**Background**

A rehabilitation laboratory studies assisted walking in children aged 6 to 11 who weigh about 24 to 46 kg. It needs a powered hip and knee exoskeleton that supports both legs, leaves the ankles free and can be refitted from one child to the next. It is used indoors, under supervision. Five are needed a year.

**Goals**

- Drive both hips and both knees. Each joint gives 5 Nm repeatedly in walking and 21.1 Nm at peak.
- Reach 200 deg/s at the hip and 400 deg/s at the knee.
- Let the child walk, climb a step and sit: hip from 20 degrees of extension to 90 of flexion, knee from straight to 90.
- Leave each leg free to swing sideways, 15 degrees out and 5 in.
- With the power off, the child can move any driven joint with less than 1 Nm.
- Fit hip-to-knee lengths of 300 to 375 mm in steps of 15 mm or less. The distance between the two hip joints adjusts by at least 50 mm.
- Resizing is done from outside, on the child, with no loose parts.

**Constraints**

- Mass on the child: 4.5 kg at most, without harness and tether.
- Rigid parts stand out no more than 55 mm from the side of the thigh.
- No fault in the controller may drive a knee past straight, or any driven joint beyond its range. The limits must hold at peak torque.
- Supply, controller, emergency stop and amplifiers stay on the bench: 48 V, with 5 A continuous and 15 A peak for each joint. The four drives are rated at 576 W together. A tether for each leg must not pull on the leads or be plugged in wrongly.
- An existing shoulder harness carries the weight. It needs a 9 mm hole on each side of the hips.

**Design reasoning**

**What the child and the bench ask of a joint**

The steady case that sizes the motor is a 46 kg child's shank held out level. Shank and foot weigh about 2.8 kg and act about 184 mm from the knee: 2.8 × 9.81 × 0.184 = 5.1 Nm, plus a little for the exoskeleton's own shank. A whole leg held out at the hip needs more than the motor's rating, so there the drive only assists the child's muscles. The peak of 21.1 Nm is a stall, against a stop or a stiff limb, and it sizes the metal. The child must also be able to push the joint with the power off, so the reduction has to stay low.

**A flat drive beside the thigh**

The obvious layout puts the motor on the joint axis. The gear case is 23 mm thick and the motor, with its lid, 28. With about 5 mm of shell and cuff on the leg's side and 2 mm of cover, that makes some 58 mm before any angle sensor, against 55 allowed. So the motor moves up or down the thigh, 96.4 mm from the joint axis, and stands beside the chain and above the belt. The finished thigh is 48 mm deep from the child's skin.

A reduction of 100 to 1 would make a smaller motor possible, but it would multiply the motor's drag by 100. I take 20.4 to 1 from a frameless motor of 0.29 Nm: 0.29 × 20.4 = 5.9 Nm. The peak needs 21.1 / 20.4 = 1.03 Nm, or about 10.7 A before losses, inside the amplifier's 15 A. The knee's 400 deg/s is only 1,360 rpm at the motor.

One chain stage of that ratio would need 184 teeth on a 9-tooth pinion, a wheel 234 mm across. Two stages fit between plates 65 mm wide:

- **Belt first, 16 to 64 teeth.** At the fast end it sees 135 N in a stall.
- **Chain last, 9 to 46 teeth, 4 mm pitch.** It carries 21.1 / 0.0293 = 720 N against 1,800 N breaking. The 6 mm belt would be a poor choice in this place.

**Holding 720 N between two plates**

The base plate with its posts, the top plate and the output arm are milled from 7075. Both gear shafts run in bearings in both plates. The pinion's upper bearing takes 720 × 12.8 / 19.8 = 465 N of its static 670 N. The output shaft runs in two 6803 bearings.

Torque passes from sprocket to arm through two 3 mm dowels, 21.1 / (2 × 0.0135) = 780 N each; four screws only hold the pieces together. The arm's neck is 17 × 5 mm. At the hip its upper end sees 26 Nm, since the thigh cuff's push acts further from it than from the joint: 26,000 / 241 = 108 MPa, far below the alloy's yield.

The motor shifts 0.5 mm each way to tighten the belt. The chain's centres are fixed, so a nylon shoe backed by a jack screw takes up its slack.

**A thigh that shortens around its own motors**

Each actuator's shell reaches 133 mm along the thigh from its joint. At a 300 mm setting only 34 mm lie between the two shells, too little for a separate telescope. The actuators themselves therefore slide into one 232 mm tube. A 12 mm rib stops them at 2 × 133 + 12 = 278 mm, and lugs stop them at 418 mm, where each shell still has 40 mm in the tube.

Four round locks at each end drop into racks with 10 mm pitch. At an end's three shortest steps fewer engage: two of them at the longer two steps, and none at the last, where the racks are held between two locks and the rib. Each lock is bonded to its screw. Six turns free the screw, and a pull lifts the lock into a taper that holds it up. Nothing comes off, and it is all done from outside.

**Stops that follow the setting**

The arm's neck lands on metal: on the corner post at 30 degrees of hip extension, on a screwed-in block at a straight knee, and on a middle post at 110 degrees of flexion. At an end's two shortest steps (278 and 298 mm with both ends alike) the tube's mouth stands in the last ten degrees of flexion. A pin for the fitter to move could be forgotten. Instead, a tongue on the tube lifts a sprung block that ends the swing at 95 degrees. The block is hard anodised and greased, since it slides in aluminium.

**A cradle that widens and lets the leg swing out**

A one-piece cradle would fit one child. Here a backplate carries two aluminium arms cranked by 30 degrees, and a side plate slides 36 mm along each. That gives 2 × 36 × cos 30 = 62 mm of width, and depth grows with it. Screw heads sit in scallops 6 mm apart, so the setting can't creep.

For sideways swing, a pivot behind the hip joint would follow the leg more truly, but the child would sit on it. I put a fore-and-aft pin in the side plate, 82 mm above the hip axis. The adaptor under it lands on the plate at 8 degrees in and 20 out.

With the thigh at its shortest, a stall puts 21.1 × (192.5 + 82) / 192.5 = 30 Nm on this pivot. Two bronze bushes 54 mm apart carry 556 N each, 5.8 MPa. The same torque runs round the side plate's corner and twists the backplate, so both have closed boxes there, with 3 mm webs.

**Processes for five sets a year**

Moulds would make only five to twenty of each large piece a year, so those are printed. Backplate, side plates, wings and shank cuffs are resin; the thick plates are hollow, with 4 mm drain holes. The actuator shells are sintered PA12, because this resin softens beside a working motor. So are the tube bodies, whose 1.4 mm snap tabs must flex; they are printed on edge so that the tabs lie in the layers. Most metal pieces are milled or turned from stock. Bearings, belt, chain, stators, magnet rings, buckles and inserts are bought.

**Leads that survive resizing**

The knee's leads run straight through the tube in channels over the hip motor and slide there as the thigh is set. The slack hangs behind the hip in two sleeved loops. Four plugs a leg, of 3, 8, 4 and 10 ways, clip into a shelf on the side plate. None can be swapped within a leg, and the tether pulls on the cradle. The two shelves are mirrored, so a tether whose four plugs are held in one block fits its own leg only.

**Assembly and service**

1. Wheels and bearings go onto their shafts. Belt and chain are looped over them while loose, and the train drops into the base plate.
2. Motor, top plate, sensor and shells follow.
3. Both actuators are laid in the tube body, and the cover is snapped on and screwed down.
4. Cradle, legs and shanks are bolted together last.

A key reaches the jack screw through a notch in the shell. To tighten the belt, the actuator comes out of the tube and its top shell comes off, since the shell covers two of the motor's screws.

**Check against the brief**

- **5 Nm repeatedly:** 5.9 Nm by the motor's rating, before losses. To be tested warm, as there are no vents and the amplifiers cut back.
- **21.1 Nm peak:** met by the chain. The motor misses it by the drive's losses, for which its listed peak of 10.7 A leaves nothing: its maker must allow more of the amplifier's 15 A, or the ratio must rise. Whether the belt bears 135 N without jumping teeth is to be checked against its rating and tested. The peak is also missed by the cradle, whose margin is too thin: I estimate 42 MPa in the side plate against about 50 for the resin, and 12 against 12.5 in fatigue at rated torque. This is the weakest place, and it must not break on a child: before one wears the frame, an aluminium core in each side plate has to carry the torque from the slide screws to the pivot, and be tested at peak and in fatigue. Their section is to be worked out, the harness holes, which run down through both corners, must move out of their way, and together the cores must fit in the 0.4 kg still free under the mass limit.
- **Speed:** met on the motor's rating; the drive is listed at 1,176 deg/s.
- **Hip and knee swing:** met; 30 degrees of hip extension, a straight knee, and 110 degrees of flexion, or 95 at the shortest settings.
- **Ankles:** free; the lower cuff ends 260 mm below the knee, and the smallest child's ankle lies about 300 below.
- **Sideways swing:** the frame swings 20 out and 8 in, but the pivot is not on the child's own joint. At 15 degrees out the frame's hip moves 82 × sin 15 = 21 mm sideways from the child's, so a free leg isn't shown yet. How far cuffs and straps give is to be worked out; if too little, the pivot must come nearer the joint.
- **Moving it unpowered:** about 0.4 Nm expected; to be tested.
- **Thigh length:** met, 278 to 418 mm; moving one end gives 10 mm steps.
- **Hip width:** met, 62 mm.
- **Resizing on the child:** met for thigh length, hip width and shank cuffs, where all screws stay captive or in their threads. With a row of holes in the shank bar, a cuff's two bolts and their washers would have to come out. So the bar has a slot for each cuff, and bolts eased by a turn slide 25 mm along with it. Beside a slot the bar sees about 17 MPa at peak, against 48 for the nylon: 21,100 / 1,950 = 11 in bending, and 6 more as the shear bends its two halves. Each bolt clamps with 2,000 N. Even if half of that creeps away, friction holds a cuff with 2 × 1,000 × 0.2 = 400 N, and the whole frame hanging from it would pull with 44.
- **Mass:** an earlier frame, with a lower cradle and single shank cuffs, weighed 3.54 kg, and I estimate about 4.1 kg for this one with all cuffs and buckles, but without the side plates' cores. Whether it stays under 4.5 isn't settled: the cores' mass is to be worked out, and the frame weighed with them in.
- **55 mm beside the thigh:** met, 48 mm.
- **Hard limits:** met at peak torque by metal stops at both ends of every driven swing, with about 21.1 / 0.03 = 700 N on each. The smallest face, on the raised block, is 3 × 3.2 mm: 73 MPa, against about 500 for 7075. A run into them at full speed is to be tested.
- **Supply:** met, 4 × 144 = 576 W at 48 V, and 2.98 A of the 5 for each motor. Supply, controller, emergency stop and amplifiers stand on the bench.
- **Tether:** the pull is met by the shelf. Wrong plugging is met within a leg; between the legs it is missed. Loose plugs could drive the wrong leg, so each tether must have its four fixed in one rigid block before a child wears the frame. How the block holds them, and frees their four latches together, is to be worked out.
- **Harness:** met, one 9 mm hole a side; it stays 9 mm when it moves beside the core.

Two more trade-offs remain. The drive isn't sealed, so it must stay dry. Chain and belt are meant to bear the peak as a rare event, not at every step.

The model doesn't have the changes named above yet: it still lacks the side plates' cores and the rigid blocks for the tethers' plugs, and it still has the harness holes in the side plates' corners and drives with nothing to spare for losses at peak.

design.py (build123d, millimetres) builds the pieces and their assembly, and ends with product, the parts list, where each made piece names the folder of its shop programs. Its other words: bodies: what moves as one, the first standing still; joins: how the copies of a body hold; joints: a tree, each at 0 in the pose drawn; stops: copies that meet at the end of a range; couples: gears, screws, belts and cables; followers: pushed along until they touch; springs: their two ends; cables: drawn only; order: each copy with the way it comes from, and how far; show: about six seconds of the product at work; stands: false if it is held, hung or bolted down; mounted: what a wall, door or bench holds; slings: cloth or cord fast to two bodies; yearly: how many are made in a year; spec: the ratings, loads, sizes and flows of such a product; drives: what moves each axis; tools: tool points with their payload. Part 1 of 4:

FILE: design.py
"""Powered hip and knee exoskeleton for children: a hip cradle, two telescoping thighs with two actuators each, and two shanks."""
from functools import cache
from math import acos, asin, atan2, cos, degrees, dist, pi, radians, sin, tan

from build123d import *


# ---------------------------------------------------------------- pose and ranges
LEFT, RIGHT = 1, -1  # the wearer faces -y, so the left leg is at +x
HANDS = (LEFT, RIGHT)
HANG = 4
EXTENSION_STOP, FLEXION_LIMIT = 30, 110  # where the arm lands on the actuator's posts
EXTENSION = {"hip": EXTENSION_STOP, "knee": 0}  # a block stops the knee at straight
SHORT_FLEXION = 95  # where the rising stop ends flexion at the two shortest thigh settings
ABDUCTION_RANGE, WING_RANGE = (-8, 20), (-5, 10)
THIGH, THIGH_MIN, THIGH_MAX = 358, 278, 418  # hip axis to knee axis
CRADLE_Z = 688  # underside of the cradle over the floor
SLIDE_GAP = 0.3  # a side, between printed pieces that slide
GLUE_GAP = 0.2  # on the diameter, round what is bonded into a printed hole
LEAD_IN = 0.3

# ---------------------------------------------------------------- actuator
# Its frame: origin on the output axis at the underside of the base plate, +x to the motor, +z away from the leg.
PLATE_R = 32.5  # half width of both plates
BASE_T, POST_TOP, PLATE_TOP, SENSOR_Z = 2.5, 20, 23, 26
POST_IN = 26.5  # inner face of the posts
POST_Y = 29.5
MIDDLE_POST_X, MOTOR_POST_X, BELT_WAY = (22, 28), (70, 81), 2.8  # a belt passes between the posts and the pulley's flange
POST_SCREWS = [(-28.5, POST_Y), (25.5, POST_Y), (25.5, -POST_Y), (76.5, POST_Y), (76.5, -POST_Y)]
POST_HEAD_SINK = 1.5
DOWELS, DOWEL_D, DOWEL_L, DOWEL_DEPTH, DOWEL_SLIP = [(22, POST_Y), (73, -POST_Y)], 2, 6, 4, 2.02
STOP_POST_END = -20.5
KNEE_STOP_END, KNEE_STOP_SCREWS = -24, [(-29, 13), (-29, 21)]
STOP_Y, STOP_L, STOP_W, STOP_CORNER, STOP_PLAY, STOP_WALL = -27.5, 8.2, 6, 1.5, 0.08, 2  # the rising stop and its guide
STOP_RISE, STOP_SPARE, STOP_SLOPE = 3.5, 0.3, 30  # how far the tube lifts it, how much further it could go, and the degrees of its ramp
STOP_EAR_END, STOP_EAR_Z = 13, (-0.8, 0.4)  # the ear that its spring stands on
STOP_SPRING_AT, STOP_SPRING_Z, STOP_SPRING_HOLE = 10.8, (0, 10), 3.2
STOP_SPRING_D, STOP_SPRING_WIRE, STOP_SPRING_COILS, STOP_SPRING_FREE = 3, 0.3, 12, 12  # 0.6 N fitted and 1.7 raised, on a stop that weighs 0.014
SHELL_SCREWS = [(-30, 0), (0, 30), (0, -30)]
DEEP_SCREWS = [(37.5, 30), (37.5, -30)]
RIM, HUB_R, SPOKE, WINDOW_END, WINDOW_R = 7, 16, 6, 43, 1.7
SPOKE_ANGLES = (0, 38, -38, 90, -90, 135, 180)
UNDER_BOSS_Z, BOSS_WALL, POST_TAP, POST_DRILL, PAD_D = 17.3, 2, 7.5, 9, 5.8

CHAIN_PITCH, CHAIN_BUSH, CHAIN_INNER, CHAIN_PIN, CHAIN_WIDE, CHAIN_PLATE = 4, 2.5, 2.7, 1.65, 6.8, 4.1  # 4 mm chain, greased: breaks at 1800 N, carries 200 rated and 720 in a stall
SPROCKET_TEETH, PINION_TEETH, CHAIN_LINKS = 46, 9, 56
TOOTH_STEP = 360 / SPROCKET_TEETH
FLEXION = {(LEFT, "hip"): -3 * TOOTH_STEP, (LEFT, "knee"): 2 * TOOTH_STEP, (RIGHT, "hip"): 0, (RIGHT, "knee"): 0}
CHAIN_Z, TOOTH_T, TOOTH_SEAT, TOOTH_TIP = 15.5, 2.4, 1.3, 0.9  # the pins run 1.1 clear of pulley and top plate
TOOTH_SEAT_ANGLE, TOOTH_RELIEF, TOOTH_RELIEF_SLOPE = 135, 0.4, 30  # ISO 606 teeth: the seat's angle, and the relief on each side of a tip
TOOTH_RELIEF_L = TOOTH_RELIEF / tan(radians(TOOTH_RELIEF_SLOPE))
TOOTH_Z = (CHAIN_Z - TOOTH_T / 2, CHAIN_Z + TOOTH_T / 2)
SHOE_R, SHOE_L, SHOE_W, SHOE_T, SHOE_ROW = 10, 18, 8, 8, -1  # the shoe that tensions the chain
SHOE_HOLES, SHOE_PIN_D, SHOE_Z = [(6.5, SHOE_ROW), (14, SHOE_ROW)], 4, POST_TOP - SHOE_T / 2
JACK_D, JACK_L, JACK_WAY, JACK_LUG_W, JACK_LUG_Z = 3, 12, 3.5, 7, 12.8  # the screw that backs the shoe, and its lug under the top plate
SHOE_LINK, SHOE_PUSH, SHOE_TRAVEL, SHOE_SLOT = 7, 2.1, 4.5, 3.3  # it pushes that link of a span inward; its travel takes up 1.7 mm of wear
M3_INSERT_D, M3_INSERT_L = 4, 6  # the stated hole of an M3 heat-set insert
BELT_PITCH, BELT_LINE, BELT_BACK, BELT_WIDE = 3, 0.381, 1.27, 6  # 3 mm GT belt: it carries 38 N rated and 135 in a stall
PULLEY_TEETH, MOTOR_TEETH = 64, 16
GROOVE_R, GROOVE_TIP_R, GROOVE_DEPTH = 0.92, 0.4, 1.17  # 3GT groove: a round floor, flared flanks and rounded tips
BELT_TEETH, BELT_TOOTH_R, BELT_TOOTH_H = 74, 0.85, 1.14
BELT_Z = (3.6, 10.2)
PULLEY_TOP, PULLEY_FLANGE_D, PULLEY_RIM_D, PULLEY_SPIGOT_D, PULLEY_WEB_Z, PULLEY_HUB_D, PULLEY_HUB_Z, FLANGE_T = 11, 63.5, 55, 57.4, 8.4, 11, 5.5, 0.6
FLANGE_BORE = PULLEY_SPIGOT_D + 0.2
WHEEL_SPOKES, HUB_SPOKES, SHIELD_SPOKES = 6, 5, 5
CHAIN_RATIO, BELT_RATIO = SPROCKET_TEETH / PINION_TEETH, PULLEY_TEETH / MOTOR_TEETH  # 20.4 to 1 in all
MOTOR_RATED = 0.29  # N m
PINION_X, MOTOR_X = 51.4, 96.4  # centres for 56 links with 0.2 of slack, and for a 222 mm belt

# Bore, outside, width. In a stall a 6803 carries 950 N of its static 1570, and the 625 beside the chain 470 of 670.
BIG_BEARING, PINION_BEARING, SMALL_BEARING, TAIL_BEARING = (17, 26, 5), (5, 16, 5), (5, 13, 4), (4, 9, 4)  # 6803, 625, 695 and 684
BIG_RELIEF, PINION_RELIEF, SMALL_RELIEF, TAIL_RELIEF = 23.5, 13, 10.5, 7  # shoulders touch the outer rings only
BASE_SEAT_Z, SHIELD_SEAT_Z, CAN_SEAT_Z = 0.7, 13, 35.2  # undersides of the bearings
END_FLOAT = 0.1  # one seat of each shaft is this much deeper, so that closing up doesn't load its bearings
BIG_RELIEF_Z, CHIP_ROOM_D = UNDER_BOSS_Z + BIG_BEARING[2] + 0.4, 13
SMALL_SHOULDER, TAIL_SHOULDER, PRESS, JOURNAL_PRESS = 6.5, 5.4, 0.04, 0.004
SEAT_PLAY = 0.008  # H7: the inner rings are pressed on their k5 journals first, and the outer rings slide into their seats
BIG_JOURNAL, SMALL_JOURNAL, TAIL_JOURNAL = (size[0] + JOURNAL_PRESS for size in (BIG_BEARING, SMALL_BEARING, TAIL_BEARING))
ARM_SEAT_D, PULLEY_SEAT_D, HUB_SEAT_D, PINION_FILLET = 19, 6, 6, 0.5
FLAT_X = 2  # the flat that drives the motor pulley

ARM_Z, ARM_T, ARM_HUB_R, NECK, PADDLE, PADDLE_FROM, ARM_TIP = 6, 5, 17, 17, 30, 44, 101
ARM_MID = ARM_Z + ARM_T / 2
ARM_HOLE_D, ARM_HOLE_PITCH, ARM_HOLE_MID = 6.35, 10, 72
HIP_DROP = ARM_HOLE_MID + ARM_HOLE_PITCH  # from the pivot to the hip axis: the adaptor takes the three outer holes
SPROCKET_BOLT_R, SPROCKET_RIM_D = 13.5, 50
SPROCKET_HEAD_SINK, DRIVE_PIN_D, DRIVE_PIN_L = 0.2, 3, 10  # the screws go 4.5 into the arm; two dowels carry the torque, 780 N each in a stall
SHAFT_BORE, SHAFT_BORE_TOP, SHAFT_COLLAR_D, SHAFT_NOSE_D = 13.5, 20, 20, 9
MAGNET_D, MAGNET_T, MAGNET_PLAY, SHAFT_TOP = 6, 2.5, 0.05, 23.8
CAP_D, CAP_T, CAP_SCREW_Y, KEYHOLE_D, KEYHOLE_SLOT, BOARD_D, BOARD_T = 27, 3.5, 10.5, 9, 5, 16, 1
CAP_HEAD_SINK = 1.6
BOARD_EAR_W, BOARD_HOLE, BOARD_PLAY, WIRE_PAD_X, WIRE_PAD_PITCH = 4.8, 2.2, 0.05, 5.4, 1.27
NEST_D, NEST_H, CAP_PLAY = 20, 0.8, 0.06  # a rim on the top plate holds the board and pilots the cap
CAP_GAP, CAP_RELIEF_D, CAP_RELIEF = 0.2, 14, 0.4  # the cap bears on the board alone, clear of its copper
WIRE_PADS = {"+3V3": WIRE_PAD_PITCH, "GND": 0, "PWM": -WIRE_PAD_PITCH}  # pads 1 to 3, by their y in the cap's frame

CAN_D, CAN_Z, CAN_TOP, CAN_ROOF, CAN_BORE = 65, 14, 40, 36, 59.6
ROOF_POCKET, ROOF_POCKET_X, ROOF_POCKET_Z = (20, 27, 5.2), 17, 38.7
STATOR_D, STATOR_BORE, STACK_Z, COIL_Z = 60.4, 37, (20.5, 28.5), (16.5, 32.5)
MAGNET_RING, RING_Z, HUB_Z = (30, 36), (19.5, 29.5), 18.5
SHIELD_Z, LUG_R, LUG_D, LUG_TOP, PAD_TOP, LEG_Y = 12, 34, 6.4, 21, 4.5, 29.3
LUGS = [(LUG_R * cos(radians(a)), LUG_R * sin(radians(a))) for a in (45, -45)]
LEGS = [(0, LEG_Y), (0, -LEG_Y)]
TENSION, TENSION_SLOT = 0.5, 2.8  # the motor shifts this far each way to tighten the belt
LUG_HOLE, LUG_FLUTE = 2 + 2 * TENSION, 5
SPIGOT_TOP, SPIGOT_BORE, LEG_D, LEG_TAP = 15.5, 57, 6.2, 5.5
WIRE_HOLE_D, WIRE_HOLE_Z, GROMMET_BORE = 6, 32.4, 4.8
CHANNEL_Y, CHANNEL_W, CHANNEL_DEPTH = 20, 10, 2.2  # two wire channels along shell and motor
CHANNEL_Z, SHELL_CHANNEL_DEPTH = CAN_TOP - CHANNEL_DEPTH / 2, 3
SPLICE_AT, SPLICE_L, SPLICE_WAY, SPLICE_PITCH = (24, 3), 17, -12, 2.2  # where the knee sensor's three wires are lengthened

SHELL_R, SHELL_END, SHELL_WALL, SHELL_SPLIT, SHELL_LOW = 35.5, 133, 2, 12, 25
SHELL_IN, TOP_SHELL_IN = SHELL_R - SHELL_WALL, SHELL_R - 1.5  # the top shell carries no rack
THIN_WALL, LEAD_SLOT = 1.2, 9  # end walls keep the leads out of the belt; the motor's own pass a slot
RAMP_FOOT, RAMP_SIDE, RAMP_HEAD, RAMP_NOSE, SHELL_BLEND = 6, 22, 27, 16, 1.3
SLOT_Z, SLOT_END = 5.5, 31  # the arm's slot
FIT_PAD_L, FIT_NIP = 20, 0.02  # the pads that grip the base plate's edge
FIT_PADS = [(-20, 1), (86, 1), (10, -1), (86, -1)]  # x and side
RACK_Z, RACK_Y, RACK_X, RACK_PITCH = 8, 43, 53, 10
RACK_EYE_L, RACK_EYE_Y = 12, 45.3  # the first cut-out is a closed eye
RACK_LUG_H = 5  # the end stop

# ---------------------------------------------------------------- thigh tube
# Its frame: origin at mid thigh, +x to the hip, y and z as on the knee actuator.
TUBE_L, TUBE_W, TUBE_WALL, TUBE_CORNER = 232, 94, 2, 4
TUBE_IN = (-SHELL_WALL - SLIDE_GAP, CAN_TOP + SLIDE_GAP)
TUBE_Z = (TUBE_IN[0] - TUBE_WALL, TUBE_IN[1] + TUBE_WALL)
TUBE_SPLIT, GUIDE_Y = RACK_Z, SHELL_R + SLIDE_GAP
CLAMP_GAP, COVER_LIFT, COVER_ROOF = 0.4, 0.4, 1.5  # the cover bears on the racks, not on the body; unscrewed, it lifts to its barbs and frees them
LOCK_X, LOCK_Y, LOCK_BOSS_X = (89, 109), 41, 83.5
LOCK_D, LOCK_L, LOCK_Z, LOCK_LIFT = 5, 15, 6, 11
LOCK_HOLE, LOCK_PITCH, LOCK_POCKET = LOCK_D + SLIDE_GAP, 0.5, 11  # pocket: between two locks
LOCK_SCREW_HOLE, LOCK_SCREW_SINK, LOCK_SCREW_L, LOCK_TURNS = 3.4, 1.66, 40, 6  # turns: how far each screw goes into its insert
LOCK_INSERT, LOCK_TAPER = (3, 4.6, 6.4, 6), 6  # thread, body, flange, length; the taper in which a raised lock sticks
LOCK_INSERT_Z = TUBE_Z[1] - LOCK_SCREW_L + LOCK_TURNS * LOCK_PITCH - LOCK_INSERT[3]  # its flanged end
LIFTER_OUT, LIFTER_ROOT, LIFTER_T, LIFTER_EDGE, LIFTER_W = 23, 10, 3.2, -32.5, (10, 20)  # a tongue at each mouth lifts the rising stop
TAB_X, TAB_W, TAB_T, TAB_TOP, BARB_Z, BARB = (-78, -36, 36, 78), 10, 1.4, 25, 20, 1.2
BLADE_W = 24  # each barb stands at the outer edge of a wider blade
CUFF_W, CUFF_WALL, BEAD = 51, 4, 7  # bead: the bar that a strap is looped round
THIGH_CUFF_X, THIGH_CUFF_R, THIGH_CUFF_TIPS = -53.5, 75, (38, -58)  # tips: degrees to the front and to the back
THIGH_CUFF_Y = THIGH_CUFF_R - 1  # centre of its arc, from the tube's inner face

# ---------------------------------------------------------------- shank
# Its frame is the knee arm's: the bar runs along -x.
BAR_FROM, BAR_L, BAR_W, BAR_T, BAR_INNER = 51, 204, 38, 16.5, 9  # inner: from the middle of the arm to the face toward the leg
BAR_HOLE_FIRST, BAR_HOLE_PITCH, BAR_HOLES = 69, 12.7, 11
BAR_CUFF_HOLES = (1, 9)  # the cuffs' middles, in steps of that pitch along the bar
BAR_SLOTS, BAR_SLOT = (2, 8), (4 * BAR_HOLE_PITCH, 5.3)  # the middles of the cuffs' slots, in the same steps; their length between centres, and width
CUFF_WASHER, STACK_COUNT, WASHER_T = (5.3, 15, 1.2), 9, 1.6  # ISO 7093: a cuff bolt's 2000 N press the bar beside its slot with 20 MPa
STACK_T = STACK_COUNT * CUFF_WASHER[2]
BAR_WEB, BAR_CORE = 12, (10.5, 11.5)  # the web that the cuff bolts clamp, between two cores
KNEE_INSERT_D = 7  # the stated hole of an M6 heat-set insert
SHANK_CUFF_R, SHANK_CUFF_BASE, SHANK_CUFF_TIP = 40, 8, 50
SHANK_CUFF_Y = SHANK_CUFF_BASE + SHANK_CUFF_R - CUFF_WALL / 2
PATCH, PATCH_SHIFT = (33, 24, 1.5), 3

# ---------------------------------------------------------------- hip cradle
# Its frame: origin at the foot of the backplate's front face.
BACK_W, BACK_T, CRADLE_H, CRADLE_SKIN, CRADLE_RIM = 100, 16, 93, 2.2, 3
TONGUE_TOP_W, TONGUE_W, TONGUE_DROP = 66, 42, 27
SLANT = 30
RAIL_Z, RAIL_H, RAIL_T, RAIL_SINK, RAIL_L, RAIL_BEND_R = 31, 42, 5, 2, 77, 6.5
RAIL_ROUND_X, RAIL_ROUND_R = 43, 30  # its rounded end, behind the backplate
RAIL_SCREWS = [(23.5, 13), (23.5, -13), (38, 0)]  # x, height over the rail's middle
BACK_HOLLOW_X, BACK_DEEP_X = 16, RAIL_ROUND_X - RAIL_ROUND_R - CRADLE_RIM  # the backplate's hollow between the inserts, and between the arms' seats
BACK_WEB_Z, BACK_DRAIN_X = (RAIL_Z - RAIL_H / 2, RAIL_Z + RAIL_H / 2), 6  # two webs cross it, and two drain holes pass them
SLOT_DZ, SCALLOP_FIRST, SCALLOP_PITCH, SCALLOPS, SCALLOP_D, SCALLOP_DEPTH = 10, 15, 6, 10, 9, 0.8
SLIDE_SET, SLIDE_TRAVEL, SLIDE_SCREW_GAP = 24, 36, 18  # along the rail
INSERT_D, INSERT_FLANGE_D, INSERT_L = 7, 9.5, BACK_T - RAIL_SINK  # M5 inserts reach through to the rail, so that the screws clamp metal to metal
RAIL_SLOT, INSERT_HOLE, INSERT_FLANGE, DRAIN_D = 5.3, INSERT_D + GLUE_GAP, INSERT_FLANGE_D + GLUE_GAP, 4
SIDE_IN, SIDE_OUT, CORNER_OUT, CORNER_END, SIDE_FRONT = 123, 135, 139, -55, -148
SIDE_SOLID_Z = (RAIL_Z - SLOT_DZ - INSERT_D, RAIL_Z + RAIL_H / 2 + CRADLE_RIM)  # the side plate is solid round its inserts
FLOOR_DRAINS, WEB_DRAINS = (36, 44), (71, 80)  # its drain holes, along the rail
ANCHOR, ANCHOR_D = (126.5, -38), 9
PIVOT_X, PIVOT_Z, HIP_Y, BARREL_D, BARREL_Y, PIVOT_D = 132, 10, -100, 20, (-150, -56), 6
ADAPTOR_W, ADAPTOR_H, ADAPTOR_X, KNUCKLE_D, POCKET_PLAY = 38, 40, (10.5, 26.5), 15, 0.1
ADAPTOR_SLIT = 1.5  # down one side of the pocket
BUSH_D, BUSH_L, BUSH_FLANGE_D, BUSH_FLANGE_T, BUSH_PLAY, BUSH_FLOAT = 8, 16, 12, 1, 0.02, 0.05  # the pivot's bushes; float: a side, along the pin
PULLER_D, PULLER_DEPTH, PULLER_CORE = 3, 6, (2.5, 7.5)  # the thread in the pin's front end and its drilled hole
HEEL_T, KNUCKLE_GAP, STOP_SOLID_Z = 4, 13, 35  # the side plate is solid this high, where the adaptor's two stops land
KNUCKLE_GAP_R = 1.5  # in the corners of the gap that the adaptor stands in
ADAPTOR_CORE_X, ADAPTOR_CORE_D = 10.3, 9.5
PIN_GROOVE_D, PIN_GROOVE_W, SET_SCREW_L = 4.2, 4.4, 10
ADAPTOR_TAP_X = 7.5  # the end of the hip bolts' threads
ARM_X = 19.5  # from the pivot to the middle of the arm
ROD_AT, ROD_D, ROD_L, LUG_Z, WING_LUG_D = (104.5, -41.2), 6, 121, ((0, 12), (78, 90)), 12
WING_H, WING_T, WING_CORNER, WING_BEAD = 117, 3.2, 22, 6
WING_ARC = (3, -66, 100)  # centre and radius of its long curve
WING_LINE = [(87, -30, 0), (74, -60, -29), (*WING_ARC[:2], -WING_ARC[2]), (79, -135, 0)]
WING_PAD, WING_PAD_AT, WING_PAD_Z = (22, 3, 100), (-8, -26), 8  # width, thickness, height; degrees round the curve
EDGE_PAD, EDGE_PAD_AT = (70, 6, 14), -17  # the strip over a wing's lower edge
PAD_T, SIDE_PAD, MIDDLE_PAD, SIDE_PAD_AT, MIDDLE_PAD_Z = 25, (26, 74), (24, 112), (37, 14), -20
PLUGS = {"Sensor plug": (3, 1, 2.5), "Motor plug": (4, 2, 4.2), "Knee sensor plug": (4, 1, 2.5), "Knee motor plug": (5, 2, 4.2)}  # ways in a row, rows, pitch: no two alike
SHELF_AT, SHELF_T, SHELF_OUT, SHELF_WEB, PLUG_OUT, PLUG_FLANGE = SLIDE_SET + 1, 2.5, 23, 3, 14, 1.5  # they clip into a shelf behind each side plate

# ---------------------------------------------------------------- straps
WEB_T, LEG_WEB, WAIST_WEB, SEWN, TAIL_TURN = 1.2, 38, 25, 20, 55
# A free tail's further runs: degrees of turn, radius, and the straight after it. With 30 left to grip, a thigh loop opens from 349 to 500, and a shank loop from 260 to 350.
SHANK_TAIL, THIGH_TAIL = [(40, 35, 48)], [(50, 30, 40), (-172, 2.5, 64)]
BUCKLE_BAR, GRIP_BAR_T, GRIP_BAR_X = 5, 2.5, (5.6, 8.3)  # the plug's ladder lock: a second bar, beyond the first
BUCKLE_T, BUCKLE_WALL = 11, 1.5
BUCKLE_SPAN = {LEG_WEB: 62, WAIST_WEB: 48}  # from bar to bar, closed
BUCKLE_MOUTH = {LEG_WEB: 50, WAIST_WEB: 39}  # the socket's length from its bar
WAIST_Z = {"Lower": 33, "Upper": 80}
WAIST_BUCKLE = {"Lower": (47, -193, 228), "Upper": (39, -186, 212)}  # the socket's bar, and the way to the plug
SHANK_BUCKLE = (40, 76, 180)
THIGH_BUCKLE = (24, 92, 180)

UP = (Align.CENTER, Align.CENTER, Align.MIN)
DOWN = (Align.CENTER, Align.CENTER, Align.MAX)
MIDDLE = [(0, 0)]


# ================================================================ features
def polar(r, angle, at=(0, 0)):
    return at[0] + r * cos(radians(angle)), at[1] + r * sin(radians(angle))


def level(z):
    return Plane.XY.offset(z)


def boss(d, z0, z1, spots=MIDDLE, mode=Mode.ADD):
    with Locations(*[(x, y, z0) for x, y in spots]):
        Cylinder(d / 2, z1 - z0, align=UP, mode=mode)


def bore(d, z0, z1, spots=MIDDLE):
    boss(d, z0, z1, spots, Mode.SUBTRACT)


def block(xs, ys, zs, mode=Mode.ADD):
    with Locations((sum(xs) / 2, sum(ys) / 2, sum(zs) / 2)):
        Box(*(abs(b - a) for a, b in (xs, ys, zs)), mode=mode)


def sink(d, z, down, spots=MIDDLE, depth=LEAD_IN):
    """A 90 degree lead-in or countersink on a hole of diameter d whose mouth is at z."""
    with Locations(*[Location((x, y, z), (180 * down, 0, 0)) for x, y in spots]):
        Cone(d / 2 + depth, d / 2, depth, align=UP, mode=Mode.SUBTRACT)


def seat(d, mouth, floor, spots=MIDDLE):
    bore(d, min(mouth, floor), max(mouth, floor), spots)
    sink(d, mouth, floor < mouth, spots)


def half_section(corners):
    """The outline of a turned piece, from (diameter, z) corners."""
    with BuildSketch(Plane.XZ) as section:
        Polygon(*[(d / 2, z) for d, z in corners], align=None)
    return section.sketch


def shaft_corners(z0, steps):
    """Corners of a stepped shaft, from (diameter, up to z) steps; its ends have a lead-in."""
    corners, z = [], z0
    for d, top in steps:
        corners += [(d, z), (d, top)]
        z = top
    first, last = steps[0][0], steps[-1][0]
    return [(0, z0), (first - 2 * LEAD_IN, z0), (first, z0 + LEAD_IN), *corners[1:-1], (last, z - LEAD_IN), (last - 2 * LEAD_IN, z), (0, z)]


def rounded(sketch, r):
    """The same openings with every corner at radius r, for a cutter to follow."""
    with BuildSketch() as out:
        for face in sketch.faces():
            add(Face(face.outer_wire().offset_2d(-r, Kind.INTERSECTION).offset_2d(r)))
    return out.sketch


def spoked(inner_d, outer_d, count, spoke, first=0):
    """The windows between the spokes of a wheel."""
    with BuildSketch() as windows:
        Circle(outer_d / 2)
        Circle(inner_d / 2, mode=Mode.SUBTRACT)
        with PolarLocations(inner_d / 4, count, first):
            Rectangle(outer_d, spoke, align=(Align.MIN, Align.CENTER), mode=Mode.SUBTRACT)
    return rounded(windows.sketch, WINDOW_R)


def headings(stations):
    """Directions of the straights that join stations (x, y, r). r > 0 is passed anticlockwise, r < 0 clockwise, 0 is a point."""
    return [degrees(atan2(b[1] - a[1], b[0] - a[0]) - asin((b[2] - a[2]) / dist(a[:2], b[:2]))) for a, b in zip(stations, stations[1:])]


def touch(station, heading, left=0):
    return polar(left - station[2], heading + 90, station[:2])


def turn_at(station, before, after):
    return (after - before) % 360 if station[2] > 0 else -((before - after) % 360)


def band(stations, thickness):
    """A strip of even thickness that runs past the stations in straights and arcs."""
    ways = headings(stations)
    with BuildSketch() as strip:
        with BuildLine():
            for left in (thickness / 2, -thickness / 2):
                for a, b, way in zip(stations, stations[1:], ways):
                    Line(touch(a, way, left), touch(b, way, left))
                for s, before, after in zip(stations[1:], ways, ways[1:]):
                    ThreePointArc(*(touch(s, way, left) for way in (before, before + turn_at(s, before, after) / 2, after)))
            for s, way in ((stations[0], ways[0]), (stations[-1], ways[-1])):
                Line(touch(s, way, thickness / 2), touch(s, way, -thickness / 2))
        make_face()
    return strip.sketch


def arc_band(centre, r, thickness, a0, a1):
    with BuildSketch() as strip:
        with BuildLine():
            for radius in (r - thickness / 2, r + thickness / 2):
                ThreePointArc(*(polar(radius, a, centre) for a in (a0, (a0 + a1) / 2, a1)))
            for a in (a0, a1):
                Line(polar(r - thickness / 2, a, centre), polar(r + thickness / 2, a, centre))
        make_face()
    return strip.sketch


def web_slot(bead, way, d=BEAD):
    """The slot beside a bead that webbing is looped round; way points from the bead into the wall."""
    return arc_band(bead, d / 2 + 1.5, 3.04, way - 85, way + 85)


def mirrored(part):
    with BuildPart() as other:
        add(mirror(part, Plane.XZ, mode=Mode.PRIVATE))
    return other.part


def flipped(part):
    with BuildPart() as other:
        add(mirror(part, Plane.YZ, mode=Mode.PRIVATE))
    return other.part


def on_motor(spots):
    return [(MOTOR_X + x, y) for x, y in spots]


# ================================================================ actuator frame
def frame_outline(r, end):
    """Plates and shells: square at the stop, round where the arm swings."""
    with BuildSketch() as outline:
        with Locations(((end - r) / 2, 0)):
            Rectangle(end + r, 2 * r)
        corners = outline.vertices().group_by(Axis.X)[0].sort_by(Axis.Y)
        fillet(corners[0], r)
        fillet(outline.vertices().group_by(Axis.Y)[-1].sort_by(Axis.X)[0], 1.5)
    return outline.sketch


@cache
def plate_windows():
    with BuildSketch() as windows:
        add(frame_outline(PLATE_R - RIM, WINDOW_END))
        Circle(HUB_R, mode=Mode.SUBTRACT)
        for angle in SPOKE_ANGLES:
            Rectangle(2 * PLATE_R, SPOKE, rotation=angle, align=(Align.MIN, Align.CENTER), mode=Mode.SUBTRACT)
        with Locations((PINION_X, 0)):
            Circle(12, mode=Mode.SUBTRACT)
    return rounded(windows.sketch, WINDOW_R)


@cache
def base_windows():
    with BuildSketch() as spoke_windows:
        add(plate_windows())
        add(stop_block(), mode=Mode.SUBTRACT)
    with BuildSketch() as windows:
        add(rounded(spoke_windows.sketch, WINDOW_R - 0.1))
        with Locations((PINION_X + 8, 17.5), (PINION_X + 8, -17.5)):
            RectangleRounded(20, 13, 3)
        with Locations((MOTOR_X + 2, 0)):
            RectangleRounded(46, 46, 15)
    return windows.sketch


@cache
def base_outline():
    with BuildSketch() as outline:
        add(frame_outline(PLATE_R, MOTOR_X))
        with Locations((MOTOR_X, 0)):
            Circle(PLATE_R)
        with Locations(*on_motor(LUGS)):
            Circle(LUG_D / 2)
        fillet([v for v in outline.vertices() if min(dist((v.X, v.Y), lug) for lug in on_motor(LUGS)) < LUG_D and abs(dist((v.X, v.Y), (MOTOR_X, 0)) - PLATE_R) < 0.01], 3.2)
    return outline.sketch


def extension_face(x):
    """The edge of the arm's neck at the extension stop."""
    return x, (NECK / 2 - x * sin(radians(EXTENSION_STOP))) / cos(radians(EXTENSION_STOP))


def flexion_face(y, flexion=FLEXION_LIMIT):
    """The edge of the arm's neck at that flexion."""
    return NECK / 2 / sin(radians(flexion)) + abs(y) * tan(radians(flexion - 90)), y


STOP_AT, STOP_TURN = flexion_face(STOP_Y, SHORT_FLEXION), SHORT_FLEXION - 90  # the rising stop's face lies along the arm's neck
STOP_SPRING_SPOT = polar(STOP_SPRING_AT, STOP_TURN, STOP_AT)
STEP_TOP, STOP_BACK_TOP = BASE_SEAT_Z + BIG_BEARING[2], ARM_Z + ARM_T
STOP_ROOF = STOP_EAR_Z[1] + STOP_RISE + STOP_SPARE
STOP_WAYS = [(STOP_EAR_END + SLIDE_GAP, STOP_ROOF), (STOP_L, STEP_TOP)]  # length and top of the openings for its ear and its body


@cache
def post_plan():
    """The posts. The arm's neck lands on a slanted face at each end of its swing: in extension on the corner post, in flexion on a middle one."""
    with BuildSketch() as plan:
        Polygon((-PLATE_R, POST_Y + 1), extension_face(1.5 - PLATE_R), extension_face(STOP_POST_END - 5), (STOP_POST_END, POST_IN), (STOP_POST_END, PLATE_R), (-PLATE_R, PLATE_R), align=None)
        for side in (1, -1):
            corners = [flexion_face(PLATE_R), flexion_face(POST_Y - 1), *[(x, POST_IN) for x in MIDDLE_POST_X], (MIDDLE_POST_X[1], PLATE_R)]
            Polygon(*[(x, side * y) for x, y in corners[::side]], align=None)
            with Locations((sum(MOTOR_POST_X) / 2, side * (POST_IN + PLATE_R) / 2)):
                Rectangle(MOTOR_POST_X[1] - MOTOR_POST_X[0], PLATE_R - POST_IN)
        with Locations((MOTOR_X, 0)):
            Circle(CAN_D / 2 + 2 * TENSION, mode=Mode.SUBTRACT)
        with Locations((PINION_X, 0)):
            Circle(PULLEY_FLANGE_D / 2 + BELT_WAY, mode=Mode.SUBTRACT)
        add(frame_outline(PLATE_R, MOTOR_X), mode=Mode.INTERSECT)
    return plan.sketch


def stop_block(start=-STOP_WALL - 1):
    """The flexion post's foot, which guides the rising stop, from so far behind the stop's face"""
    with BuildSketch() as foot:
        with Locations(Location((*STOP_AT, 0), (0, 0, STOP_TURN)) * Pos(start, STOP_W / 2 + STOP_WALL)):
            Rectangle(PLATE_R, PLATE_R, align=(Align.MIN, Align.MAX))
        Rectangle(2 * MIDDLE_POST_X[1], 2 * PLATE_R, mode=Mode.INTERSECT)
        with Locations((PINION_X, 0)):
            Circle(PULLEY_FLANGE_D / 2 + BELT_WAY, mode=Mode.SUBTRACT)
    return foot.sketch


def stop_backing():
    """It stands right behind the raised stop and takes the arm's push, 700 N in a stall"""
    with BuildSketch() as backing:
        add(stop_block(STOP_L + STOP_PLAY))
        Rectangle(2 * PADDLE_FROM, NECK, rotation=FLEXION_LIMIT, mode=Mode.SUBTRACT)
    return backing.sketch


def stop_way(length, play):
    """The opening for the rising stop, or for it and its ear."""
    with BuildSketch() as opening:
        with Locations(Location((*polar(length / 2, STOP_TURN, STOP_AT), 0), (0, 0, STOP_TURN))):
            RectangleRounded(length + 2 * play, STOP_W + 2 * play, STOP_CORNER + play)
    return opening.sketch


BASE_BOSSES = [((0, 0), BIG_BEARING, BIG_RELIEF), ((PINION_X, 0), SMALL_BEARING, SMALL_RELIEF)]
TOP_SEATS = [((0, 0), BIG_BEARING, UNDER_BOSS_Z, BIG_RELIEF, BIG_RELIEF_Z), ((PINION_X, 0), PINION_BEARING, POST_TOP, PINION_RELIEF, SENSOR_Z)]  # place, bearing, mouth, relief and its end
UNDER_BOSS_D, PINION_BOSS_D = (size[1] + 2 * BOSS_WALL for size in (BIG_BEARING, PINION_BEARING))


@cache
def make_base_plate():
    with BuildPart() as plate:
        extrude(base_outline(), BASE_T)
        extrude(post_plan(), POST_TOP, dir=(0, 0, 1))
        extrude(base_windows(), BASE_T, dir=(0, 0, 1), mode=Mode.SUBTRACT)
        boss(PAD_D, 0, PAD_TOP, on_motor(LUGS))
        extrude(stop_block(), STEP_TOP, dir=(0, 0, 1))
        extrude(stop_backing(), STOP_BACK_TOP, dir=(0, 0, 1))
        for spot, (_, outside, width), relief in BASE_BOSSES:
            boss(outside + 2 * BOSS_WALL, 0, BASE_SEAT_Z + width, [spot])
            seat(outside + SEAT_PLAY, BASE_SEAT_Z + width, BASE_SEAT_Z - END_FLOAT, [spot])
            bore(relief, 0, BASE_SEAT_Z, [spot])
        bore(2, POST_TOP - POST_TAP, POST_TOP, POST_SCREWS)  # M2
        bore(1.6, POST_TOP - POST_DRILL, POST_TOP, POST_SCREWS)
        bore(DOWEL_D, POST_TOP - DOWEL_DEPTH, POST_TOP, DOWELS)
        bore(DOWEL_D - 0.2, POST_TOP - DOWEL_DEPTH - 1, POST_TOP, DOWELS)
        bore(2, 0, PAD_TOP, SHELL_SCREWS + DEEP_SCREWS + on_motor(LUGS))  # M2
        for length, top in STOP_WAYS:
            extrude(stop_way(length, STOP_PLAY), top, mode=Mode.SUBTRACT)
        bore(STOP_SPRING_HOLE, *STOP_SPRING_Z, [STOP_SPRING_SPOT])
        bore(2.7, 0, BASE_T, KNEE_STOP_SCREWS)
        sink(2.7, 0, False, KNEE_STOP_SCREWS, 1.45)
        with BuildSketch():
            with Locations(*on_motor(LEGS)):
                SlotCenterToCenter(2 * TENSION, TENSION_SLOT)
        extrude(amount=BASE_T, mode=Mode.SUBTRACT)
    return plate.part


@cache
def knee_stop_plan():
    with BuildSketch() as plan:
        Polygon((-PLATE_R, NECK / 2), (KNEE_STOP_END, NECK / 2), extension_face(KNEE_STOP_END), extension_face(-PLATE_R), align=None)
        fillet(plan.vertices(), 0.8)
    return plan.sketch


KNEE_STOP_T = ARM_Z + ARM_T - BASE_T


@cache
def make_knee_stop():
    """It fills the room between a straight knee's arm and the corner post. Both knees take the same block, turned over"""
    with BuildPart() as stop:
        extrude(knee_stop_plan(), KNEE_STOP_T / 2, both=True)
        bore(2.5, -KNEE_STOP_T, KNEE_STOP_T, KNEE_STOP_SCREWS)  # M2.5
    return stop.part


STOP_FOOT_Z = TUBE_IN[0] - STOP_RISE
STOP_RAMP = [(STOP_L + (SHELL_WALL + STOP_FOOT_Z) / tan(radians(STOP_SLOPE)), STOP_FOOT_Z), (STOP_L, -SHELL_WALL)]


def stop_plan(length):
    with BuildSketch() as plan:
        RectangleRounded(length, STOP_W, STOP_CORNER, align=(Align.MIN, Align.CENTER))
    return plan.sketch


@cache
def make_flexion_stop():
    """Its spring keeps it under the arm's path, until the tube's tongue runs under its ramp and lifts it in front of the flexion post.
    It is hard anodised, and goes into its guide with PTFE grease"""
    with BuildPart() as stop:
        extrude(level(STOP_FOOT_Z) * stop_plan(STOP_L), STEP_TOP - STOP_FOOT_Z)
        extrude(level(STOP_EAR_Z[0]) * stop_plan(STOP_EAR_END), STOP_EAR_Z[1] - STOP_EAR_Z[0])
        bore(STOP_SPRING_HOLE, STOP_SPRING_Z[0], STOP_EAR_Z[1], [(STOP_SPRING_AT, 0)])
        with BuildSketch(Plane.XZ):
            Polygon(STOP_RAMP[0], (STOP_L, STOP_FOOT_Z), STOP_RAMP[1], align=None)
        extrude(amount=STOP_W, both=True, mode=Mode.SUBTRACT)
    return stop.part


@cache
def make_stop_spring():
    with BuildPart() as spring:
        boss(STOP_SPRING_D, 0, STOP_SPRING_Z[1] - STOP_SPRING_Z[0])
        bore(STOP_SPRING_D - 2 * STOP_SPRING_WIRE, 0, STOP_SPRING_Z[1] - STOP_SPRING_Z[0])
    return spring.part


@cache
def top_outline():
    with BuildSketch() as outline:
        add(frame_outline(PLATE_R, MOTOR_POST_X[1]))
        with Locations((MOTOR_X, 0)):
            Circle(CAN_D / 2 + 2 * TENSION, mode=Mode.SUBTRACT)
        with Locations((MOTOR_X - CAN_D / 2, 0)):  # notch for the blade that levers the belt tight
            RectangleRounded(4.8, 14, 2.2, mode=Mode.SUBTRACT)
    return outline.sketch


@cache
def top_windows():
    with BuildSketch() as windows:
        add(plate_windows())
        with Locations((PINION_X + 3.5, -19.5)):
            RectangleRounded(15, 12, 3)
    return windows.sketch


CAP_SCREWS = [(0, CAP_SCREW_Y), (0, -CAP_SCREW_Y)]


@cache
def eared(d, ear):
    """The sensor board's outline, or a seat for it: a disc with an ear under each cap screw"""
    with BuildSketch() as outline:
        Circle(d / 2)
        SlotCenterToCenter(2 * CAP_SCREW_Y, ear, rotation=90)
        fillet([v for v in outline.vertices() if abs(abs(v.X) - ear / 2) < 0.01 and abs(dist((v.X, v.Y), (0, 0)) - d / 2) < 0.01], 1)
    return outline.sketch


BOARD_SEAT, CAP_SEAT = (BOARD_D + 2 * BOARD_PLAY, BOARD_EAR_W + 2 * BOARD_PLAY), (NEST_D + CAP_PLAY, BOARD_EAR_W + SLIDE_GAP)


@cache
def jack_lug():
    with BuildSketch() as lug:
        with Locations((SHOE_AT[0], PLATE_R)):
            Rectangle(JACK_LUG_W, RIM, align=(Align.CENTER, Align.MAX))
    return lug.sketch


@cache
def make_top_plate():
    with BuildPart() as plate:
        extrude(level(POST_TOP) * top_outline(), PLATE_TOP - POST_TOP)
        extrude(top_windows(), PLATE_TOP, dir=(0, 0, 1), mode=Mode.SUBTRACT)
        boss(CAP_D, PLATE_TOP, SENSOR_Z)
        boss(NEST_D, SENSOR_Z, SENSOR_Z + NEST_H)
        extrude(level(SENSOR_Z) * eared(*BOARD_SEAT), NEST_H, mode=Mode.SUBTRACT)
        boss(UNDER_BOSS_D, UNDER_BOSS_Z, POST_TOP)
        extrude(level(JACK_LUG_Z) * jack_lug(), POST_TOP - JACK_LUG_Z)
        with Locations(Location((SHOE_AT[0], PLATE_R, SHOE_Z), (90, 0, 0))):
            Cylinder(JACK_D / 2, RIM, align=UP, mode=Mode.SUBTRACT)  # M3
        boss(PINION_BOSS_D, PLATE_TOP, SENSOR_Z, [(PINION_X, 0)])
        for spot, (_, outside, width), mouth, relief, relief_end in TOP_SEATS:
            seat(outside + SEAT_PLAY, mouth, mouth + width, [spot])
            bore(relief, mouth, relief_end, [spot])
        bore(CHIP_ROOM_D, BIG_RELIEF_Z, SENSOR_Z)
        extrude(shoe_slots(), PLATE_TOP, mode=Mode.SUBTRACT)
        bore(2.3, POST_TOP, PLATE_TOP, POST_SCREWS)
        bore(4.2, PLATE_TOP - POST_HEAD_SINK, PLATE_TOP, POST_SCREWS)
        bore(DOWEL_SLIP, POST_TOP, PLATE_TOP, DOWELS)
        bore(2, UNDER_BOSS_Z, SENSOR_Z, SHELL_SCREWS + DEEP_SCREWS + CAP_SCREWS)  # M2
    return plate.part


@cache
def keyhole():
    with BuildSketch() as hole:
        Circle(KEYHOLE_D / 2)
        Rectangle(CAP_D, KEYHOLE_SLOT, align=(Align.MIN, Align.CENTER))
    return hole.sketch


@cache
def make_sensor_cap():
    """Its two screws clamp the board's ears onto the top plate."""
    with BuildPart() as cap:
        boss(CAP_D, CAP_GAP, CAP_T)
        extrude(eared(*CAP_SEAT), BOARD_T, mode=Mode.SUBTRACT)
        bore(CAP_RELIEF_D, 0, BOARD_T + CAP_RELIEF)
        extrude(level(BOARD_T) * keyhole(), CAP_T, mode=Mode.SUBTRACT)
        bore(2.3, 0, CAP_T, CAP_SCREWS)
        bore(4.1, CAP_T - CAP_HEAD_SINK, CAP_T, CAP_SCREWS)
    return cap.part


@cache
def make_sensor_board():
    """Carries an AS5048A angle chip, which faces the magnet."""
    with BuildPart() as board:
        extrude(eared(BOARD_D, BOARD_EAR_W), BOARD_T)
        bore(BOARD_HOLE, 0, BOARD_T, CAP_SCREWS)
    return board.part


@cache
def make_potting():
    """Sealant that fills the keyhole and grips the three wires."""
    with BuildPart() as blob:
        extrude(level(BOARD_T) * keyhole(), CAP_T - BOARD_T + 1.4)
        boss(CAP_D - 1, 0, 2 * CAP_T, mode=Mode.INTERSECT)
        fillet(blob.edges().group_by(Axis.Z)[-1], 1.3)
    return blob.part


# ================================================================ chain stage
def pitch_r(teeth):
    return CHAIN_PITCH / 2 / sin(pi / teeth)


@cache
def sprocket_plan(teeth):
    """ISO 606 tooth gaps: the flanks lean back, so that several teeth share the chain's pull."""
    r, step = pitch_r(teeth), 360 / teeth
    tip_r, flank_r, seat_end = r + TOOTH_TIP, 0.12 * CHAIN_BUSH * (teeth + 2), 180 - (TOOTH_SEAT_ANGLE - 90 / teeth) / 2
    centre = polar(TOOTH_SEAT + flank_r, seat_end, (r, 0))
    centre_r = dist(centre, (0, 0))
    tip_angle = degrees(atan2(centre[1], centre[0]) - acos((centre_r ** 2 + tip_r ** 2 - flank_r ** 2) / (2 * centre_r * tip_r)))
    with BuildSketch() as plan:
        with BuildLine():
            for k in range(teeth):
                here = polar(r, k * step)
                low = [polar(TOOTH_SEAT, k * step + way * seat_end, here) for way in (-1, 1)]
                high = [polar(tip_r, k * step + way * tip_angle) for way in (-1, 1)]
                RadiusArc(high[0], low[0], -flank_r)
                ThreePointArc(low[0], polar(r - TOOTH_SEAT, k * step), low[1])
                RadiusArc(low[1], high[1], -flank_r)
                RadiusArc(high[1], polar(tip_r, (k + 1) * step - tip_angle), -tip_r)
        make_face()
    return plan.sketch


def relieve_teeth(teeth):
    """The tips narrow, and so lead in between the chain's plates."""
    inner, outer = (2 * (pitch_r(teeth) + TOOTH_TIP + way * TOOTH_RELIEF_L) for way in (-1, 1))
    for z, inward in zip(TOOTH_Z, (1, -1)):
        revolve(half_section([(inner, z), (outer, z), (outer, z + 2 * inward * TOOTH_RELIEF)]), mode=Mode.SUBTRACT)


SPROCKET_BOLTS = [polar(SPROCKET_BOLT_R, a) for a in (0, 90, 180, 270)]
DRIVE_PINS = [polar(SPROCKET_BOLT_R, a) for a in (45, 225)]


@cache
def sprocket_windows():
    return spoked(2 * ARM_HUB_R + 1, SPROCKET_RIM_D, WHEEL_SPOKES, 4)


@cache
def make_sprocket():
    with BuildPart() as wheel:
        extrude(level(TOOTH_Z[0]) * sprocket_plan(SPROCKET_TEETH), TOOTH_T, dir=(0, 0, 1))
        relieve_teeth(SPROCKET_TEETH)
        boss(2 * ARM_HUB_R, ARM_Z + ARM_T, TOOTH_Z[0])
        extrude(sprocket_windows(), TOOTH_Z[1], dir=(0, 0, 1), mode=Mode.SUBTRACT)
        seat(ARM_SEAT_D + 2 * PRESS, TOOTH_Z[1], ARM_Z)
        bore(3.2, ARM_Z, TOOTH_Z[1], SPROCKET_BOLTS)
        sink(3.2, TOOTH_Z[1], True, SPROCKET_BOLTS, 1.76 + SPROCKET_HEAD_SINK)
        seat(DRIVE_PIN_D, TOOTH_Z[1], ARM_Z, DRIVE_PINS)
    return wheel.part

@cache
def arm_plan():
    with BuildSketch() as plan:
        Circle(ARM_HUB_R)
        Rectangle(ARM_TIP, NECK, align=(Align.MAX, Align.CENTER))
        with Locations((-PADDLE_FROM, 0)):
            RectangleRounded(ARM_TIP - PADDLE_FROM, PADDLE, 2, align=(Align.MAX, Align.CENTER))
        fillet([v for v in plan.vertices() if abs(abs(v.Y) - NECK / 2) < 0.01 and -PADDLE_FROM - 0.1 < v.X < 0], 2.7)
    return plan.sketch


ARM_HOLES = [(-ARM_HOLE_MID + k * ARM_HOLE_PITCH, 0) for k in range(-2, 3)]


@cache
def make_arm():
    with BuildPart() as arm:
        extrude(level(ARM_Z) * arm_plan(), ARM_T)
        bore(ARM_HOLE_D, ARM_Z, ARM_Z + ARM_T, ARM_HOLES)
        seat(ARM_SEAT_D, ARM_Z + ARM_T, ARM_Z)
        bore(3, ARM_Z, ARM_Z + ARM_T, SPROCKET_BOLTS)  # M3
        seat(DRIVE_PIN_D, ARM_Z + ARM_T, ARM_Z, DRIVE_PINS)
    return arm.part


JOURNAL_TOP = UNDER_BOSS_Z + BIG_BEARING[2]
OUTPUT_SHAFT = (BASE_SEAT_Z, [(BIG_JOURNAL, BASE_SEAT_Z + BIG_BEARING[2]), (ARM_SEAT_D + PRESS, TOOTH_Z[1]), (SHAFT_COLLAR_D, UNDER_BOSS_Z), (BIG_JOURNAL, JOURNAL_TOP)])
PINION_SHAFT = (BASE_SEAT_Z, [(SMALL_JOURNAL, BASE_SEAT_Z + SMALL_BEARING[2]), (PULLEY_SEAT_D + PRESS, PULLEY_TOP), (7.2, TOOTH_Z[0]),
                              (SMALL_SHOULDER, POST_TOP), (SMALL_JOURNAL, POST_TOP + PINION_BEARING[2])])
MOTOR_SHAFT = (BELT_Z[0] - FLANGE_T, [(SMALL_JOURNAL, SHIELD_SEAT_Z + SMALL_BEARING[2]), (SMALL_SHOULDER, HUB_Z - 1), (8, HUB_Z), (HUB_SEAT_D + PRESS, RING_Z[1]),
                                      (TAIL_SHOULDER, CAN_SEAT_Z), (TAIL_JOURNAL, CAN_TOP - 0.2)])


@cache
def make_output_shaft():
    with BuildPart() as shaft:
        revolve(half_section(shaft_corners(*OUTPUT_SHAFT)))
        boss(SHAFT_NOSE_D, JOURNAL_TOP, SHAFT_TOP)
        bore(SHAFT_BORE, 0, SHAFT_BORE_TOP)
        bore(MAGNET_D + MAGNET_PLAY, SHAFT_TOP - MAGNET_T, SHAFT_TOP)
    return shaft.part


@cache
def make_pinion_shaft():
    """The small sprocket is cut on its shaft; the pulley's seat is knurled."""
    with BuildPart() as shaft:
        revolve(half_section(shaft_corners(*PINION_SHAFT)))
        extrude(level(TOOTH_Z[0]) * sprocket_plan(PINION_TEETH), TOOTH_T, dir=(0, 0, 1))
        fillet([e for e in shaft.edges().filter_by(GeomType.CIRCLE) if e.is_closed and abs(abs(e.center().Z - CHAIN_Z) - TOOTH_T / 2) < 0.01], PINION_FILLET)
        relieve_teeth(PINION_TEETH)
    return shaft.part


def chain_half(push=0):
    """Centres of the bushes from the back of the sprocket to the back of the pinion, and the centre of a shoe that pushes the span so far in."""
    big = [polar(pitch_r(SPROCKET_TEETH), 180 - k * TOOTH_STEP) for k in range(16)]
    small = [polar(pitch_r(PINION_TEETH), k * 360 / PINION_TEETH, (PINION_X, 0)) for k in (2, 1, 0)]
    free, out = CHAIN_LINKS // 2 + 2 - len(big) - len(small), headings([(*big[-1], 0), (*small[0], 0)])[0] + 90
    span = [polar(-push * min(k / SHOE_LINK, (free - k) / (free - SHOE_LINK)), out, [a + (b - a) * k / free for a, b in zip(big[-1], small[0])]) for k in range(1, free)]
    return big + span + small, polar(CHAIN_PLATE / 2 + SHOE_R, out, span[SHOE_LINK - 1])


def chain_pins():
    """Centres of the bushes, once round."""
    return chain_half(SHOE_PUSH)[0] + [(x, -y) for x, y in chain_half()[0][-2:0:-1]]


SHOE_AT = chain_half(SHOE_PUSH)[1]
SHOE_SCREWS = [(SHOE_AT[0] + x, SHOE_AT[1] + y) for x, y in SHOE_HOLES]
SHOE_PIN_AT = (SHOE_AT[0], SHOE_AT[1] + SHOE_ROW)


@cache
def shoe_slots():
    with BuildSketch() as slots:
        with Locations(*[(x, y + (TENSION - SHOE_TRAVEL) / 2) for x, y in SHOE_SCREWS]):
            SlotCenterToCenter(SHOE_TRAVEL + TENSION, SHOE_SLOT, rotation=90)
    return slots.sketch


@cache
def make_chain_shoe():
    """It hangs under the top plate on two screws in slots, and is turned over for the right leg.
    The jack screw bears on a bonded steel pin in line with the nose's centre, and takes the chain's push: 133 N in a stall, 405 at the end of its travel"""
    with BuildPart() as shoe:
        with BuildSketch():
            Circle(SHOE_R)
            with Locations((0, SHOE_ROW + SHOE_W / 2)):
                Rectangle(2 * SHOE_R, SHOE_R, align=(Align.CENTER, Align.MIN), mode=Mode.SUBTRACT)
            with Locations((0, SHOE_ROW)):
                RectangleRounded(SHOE_L, SHOE_W, 3, align=(Align.MIN, Align.CENTER))
        extrude(amount=SHOE_T / 2, both=True)
        bore(M3_INSERT_D, -SHOE_T, SHOE_T, SHOE_HOLES)
        bore(SHOE_PIN_D + GLUE_GAP, -SHOE_T, SHOE_T, [(0, SHOE_ROW)])
        with Locations(Location((0, SHOE_ROW, 0), (-90, 0, 0))):
            Cylinder(JACK_WAY / 2, SHOE_W, align=UP, mode=Mode.SUBTRACT)
    return shoe.part


@cache
def make_chain():
    pins = chain_pins()
    ways = [degrees(atan2(b[1] - a[1], b[0] - a[0])) for a, b in zip(pins[-1:] + pins, pins[1:] + pins[:1])]
    with BuildSketch() as plates:  # the links of one side as one waisted band
        for side, mode in ((1, Mode.ADD), (-1, Mode.SUBTRACT)):
            with BuildLine():
                waists = [polar(side * (CHAIN_PLATE / 2 - 0.55), degrees(atan2(b[1] - a[1], b[0] - a[0])) + 90, ((a[0] + b[0]) / 2, (a[1] + b[1]) / 2)) for a, b in zip(pins[-1:] + pins, pins)]
                for pin, way, before, after in zip(pins, ways, waists, waists[1:] + waists[:1]):
                    ThreePointArc(before, polar(side * CHAIN_PLATE / 2, way + 90, pin), after)
            make_face(mode=mode)
    with BuildPart() as chain:
        for way in (1, -1):
            extrude(level(CHAIN_Z + way * CHAIN_INNER / 2) * plates.sketch, 1.2, dir=(0, 0, way))
        boss(CHAIN_BUSH, CHAIN_Z - CHAIN_INNER / 2, CHAIN_Z + CHAIN_INNER / 2, pins)
        boss(CHAIN_PIN, CHAIN_Z - CHAIN_WIDE / 2, CHAIN_Z + CHAIN_WIDE / 2, pins)
    return chain.part


# ================================================================ belt stage
def pulley_r(teeth):
    return teeth * BELT_PITCH / 2 / pi - BELT_LINE


def grooves(teeth):
    return [polar(pulley_r(teeth) - GROOVE_DEPTH + GROOVE_R, k * 360 / teeth) for k in range(teeth)]


@cache
def pulley_plan(teeth):
    """Each groove's floor runs smoothly into the rounded tips on either side."""
    r, step, apart = pulley_r(teeth), 360 / teeth, GROOVE_R + GROOVE_TIP_R
    floor_r, tip_r = grooves(teeth)[0][0], r - GROOVE_TIP_R
    mouth = degrees(acos((floor_r ** 2 + tip_r ** 2 - apart ** 2) / (2 * floor_r * tip_r)))
    with BuildSketch() as plan:
        with BuildLine():
            for k, floor in enumerate(grooves(teeth)):
                lips = [polar(r, k * step + way * mouth) for way in (-1, 1)]
                flanks = [tuple(a + (b - a) * GROOVE_R / apart for a, b in zip(floor, polar(tip_r, k * step + way * mouth))) for way in (-1, 1)]
                RadiusArc(lips[0], flanks[0], -GROOVE_TIP_R)
                ThreePointArc(flanks[0], polar(r - GROOVE_DEPTH, k * step), flanks[1])
                RadiusArc(flanks[1], lips[1], -GROOVE_TIP_R)
                RadiusArc(lips[1], polar(r, (k + 1) * step - mouth), -r)
        make_face()
    return plan.sketch


@cache
def pulley_windows():
    return spoked(PULLEY_HUB_D + 5, PULLEY_RIM_D - 2, WHEEL_SPOKES, 3.5)


@cache
def make_pulley():
    with BuildPart() as wheel:
        extrude(level(BELT_Z[0]) * pulley_plan(PULLEY_TEETH), BELT_Z[1] - BELT_Z[0], dir=(0, 0, 1))
        boss(PULLEY_FLANGE_D, BELT_Z[1], PULLEY_TOP)
        boss(PULLEY_SPIGOT_D, BELT_Z[0] - FLANGE_T, BELT_Z[0])
        bore(PULLEY_RIM_D, 0, PULLEY_WEB_Z)
        boss(PULLEY_HUB_D, PULLEY_HUB_Z, PULLEY_WEB_Z)
        extrude(pulley_windows(), PULLEY_TOP, dir=(0, 0, 1), mode=Mode.SUBTRACT)
        seat(PULLEY_SEAT_D, PULLEY_TOP, PULLEY_HUB_Z)
    return wheel.part


@cache
def make_pulley_flange():
    with BuildPart() as ring:
        boss(PULLEY_FLANGE_D, 0, FLANGE_T)
        bore(FLANGE_BORE, 0, FLANGE_T)
    return ring.part


@cache
def make_motor_pulley():
    """It has no flanges, so that the motor drops into the belt; the large pulley guides."""
    with BuildPart() as wheel:
        extrude(level(MOTOR_SHAFT[0]) * pulley_plan(MOTOR_TEETH), PULLEY_TOP - MOTOR_SHAFT[0], dir=(0, 0, 1))
        with BuildSketch():
            Circle(SMALL_BEARING[0] / 2 + 0.015)
            with Locations((FLAT_X + 0.015, 0)):
                Rectangle(2, SMALL_BEARING[0], align=(Align.MIN, Align.CENTER), mode=Mode.SUBTRACT)
        extrude(amount=PULLEY_TOP, mode=Mode.SUBTRACT)
    return wheel.part


def belt_teeth():
    """Centres of the belt's teeth, a pitch apart along its cords."""
    big, small = (PINION_X, 0, pulley_r(PULLEY_TEETH) + BELT_LINE), (MOTOR_X, 0, pulley_r(MOTOR_TEETH) + BELT_LINE)
    way, inward, half = headings([big, small])[0], BELT_LINE + BELT_TOOTH_H - BELT_TOOTH_R, []
    for k in range(BELT_TEETH // 2 + 1):
        on_big, on_small = k * 360 / PULLEY_TEETH - 90, 90 - (BELT_TEETH // 2 - k) * 360 / MOTOR_TEETH
        on_span = polar(radians(on_big - way) * big[2], way, touch(big, way, inward))
        half.append(touch(big, on_big, inward) if on_big < way else touch(small, on_small, inward) if on_small > way else on_span)
    return half + [(x, -y) for x, y in half[1:-1]]


@cache
def make_belt():
    with BuildPart() as belt:
        with BuildSketch(level((sum(BELT_Z) - BELT_WIDE) / 2)):  # the teeth have no root fillets
            for grow, mode in ((BELT_BACK, Mode.ADD), (0, Mode.SUBTRACT)):
                big, small = (PINION_X, 0, pulley_r(PULLEY_TEETH) + grow), (MOTOR_X, 0, pulley_r(MOTOR_TEETH) + grow)
                way = headings([big, small])[0]
                with BuildLine():
                    Line(touch(big, way), touch(small, way))
                    ThreePointArc(touch(small, way), touch(small, 90), touch(small, 180 - way))
                    Line(touch(small, 180 - way), touch(big, 180 - way))
                    ThreePointArc(touch(big, 180 - way), touch(big, 270), touch(big, way))
                make_face(mode=mode)
            with Locations(*belt_teeth()):
                Circle(BELT_TOOTH_R)
        extrude(amount=BELT_WIDE)
    return belt.part
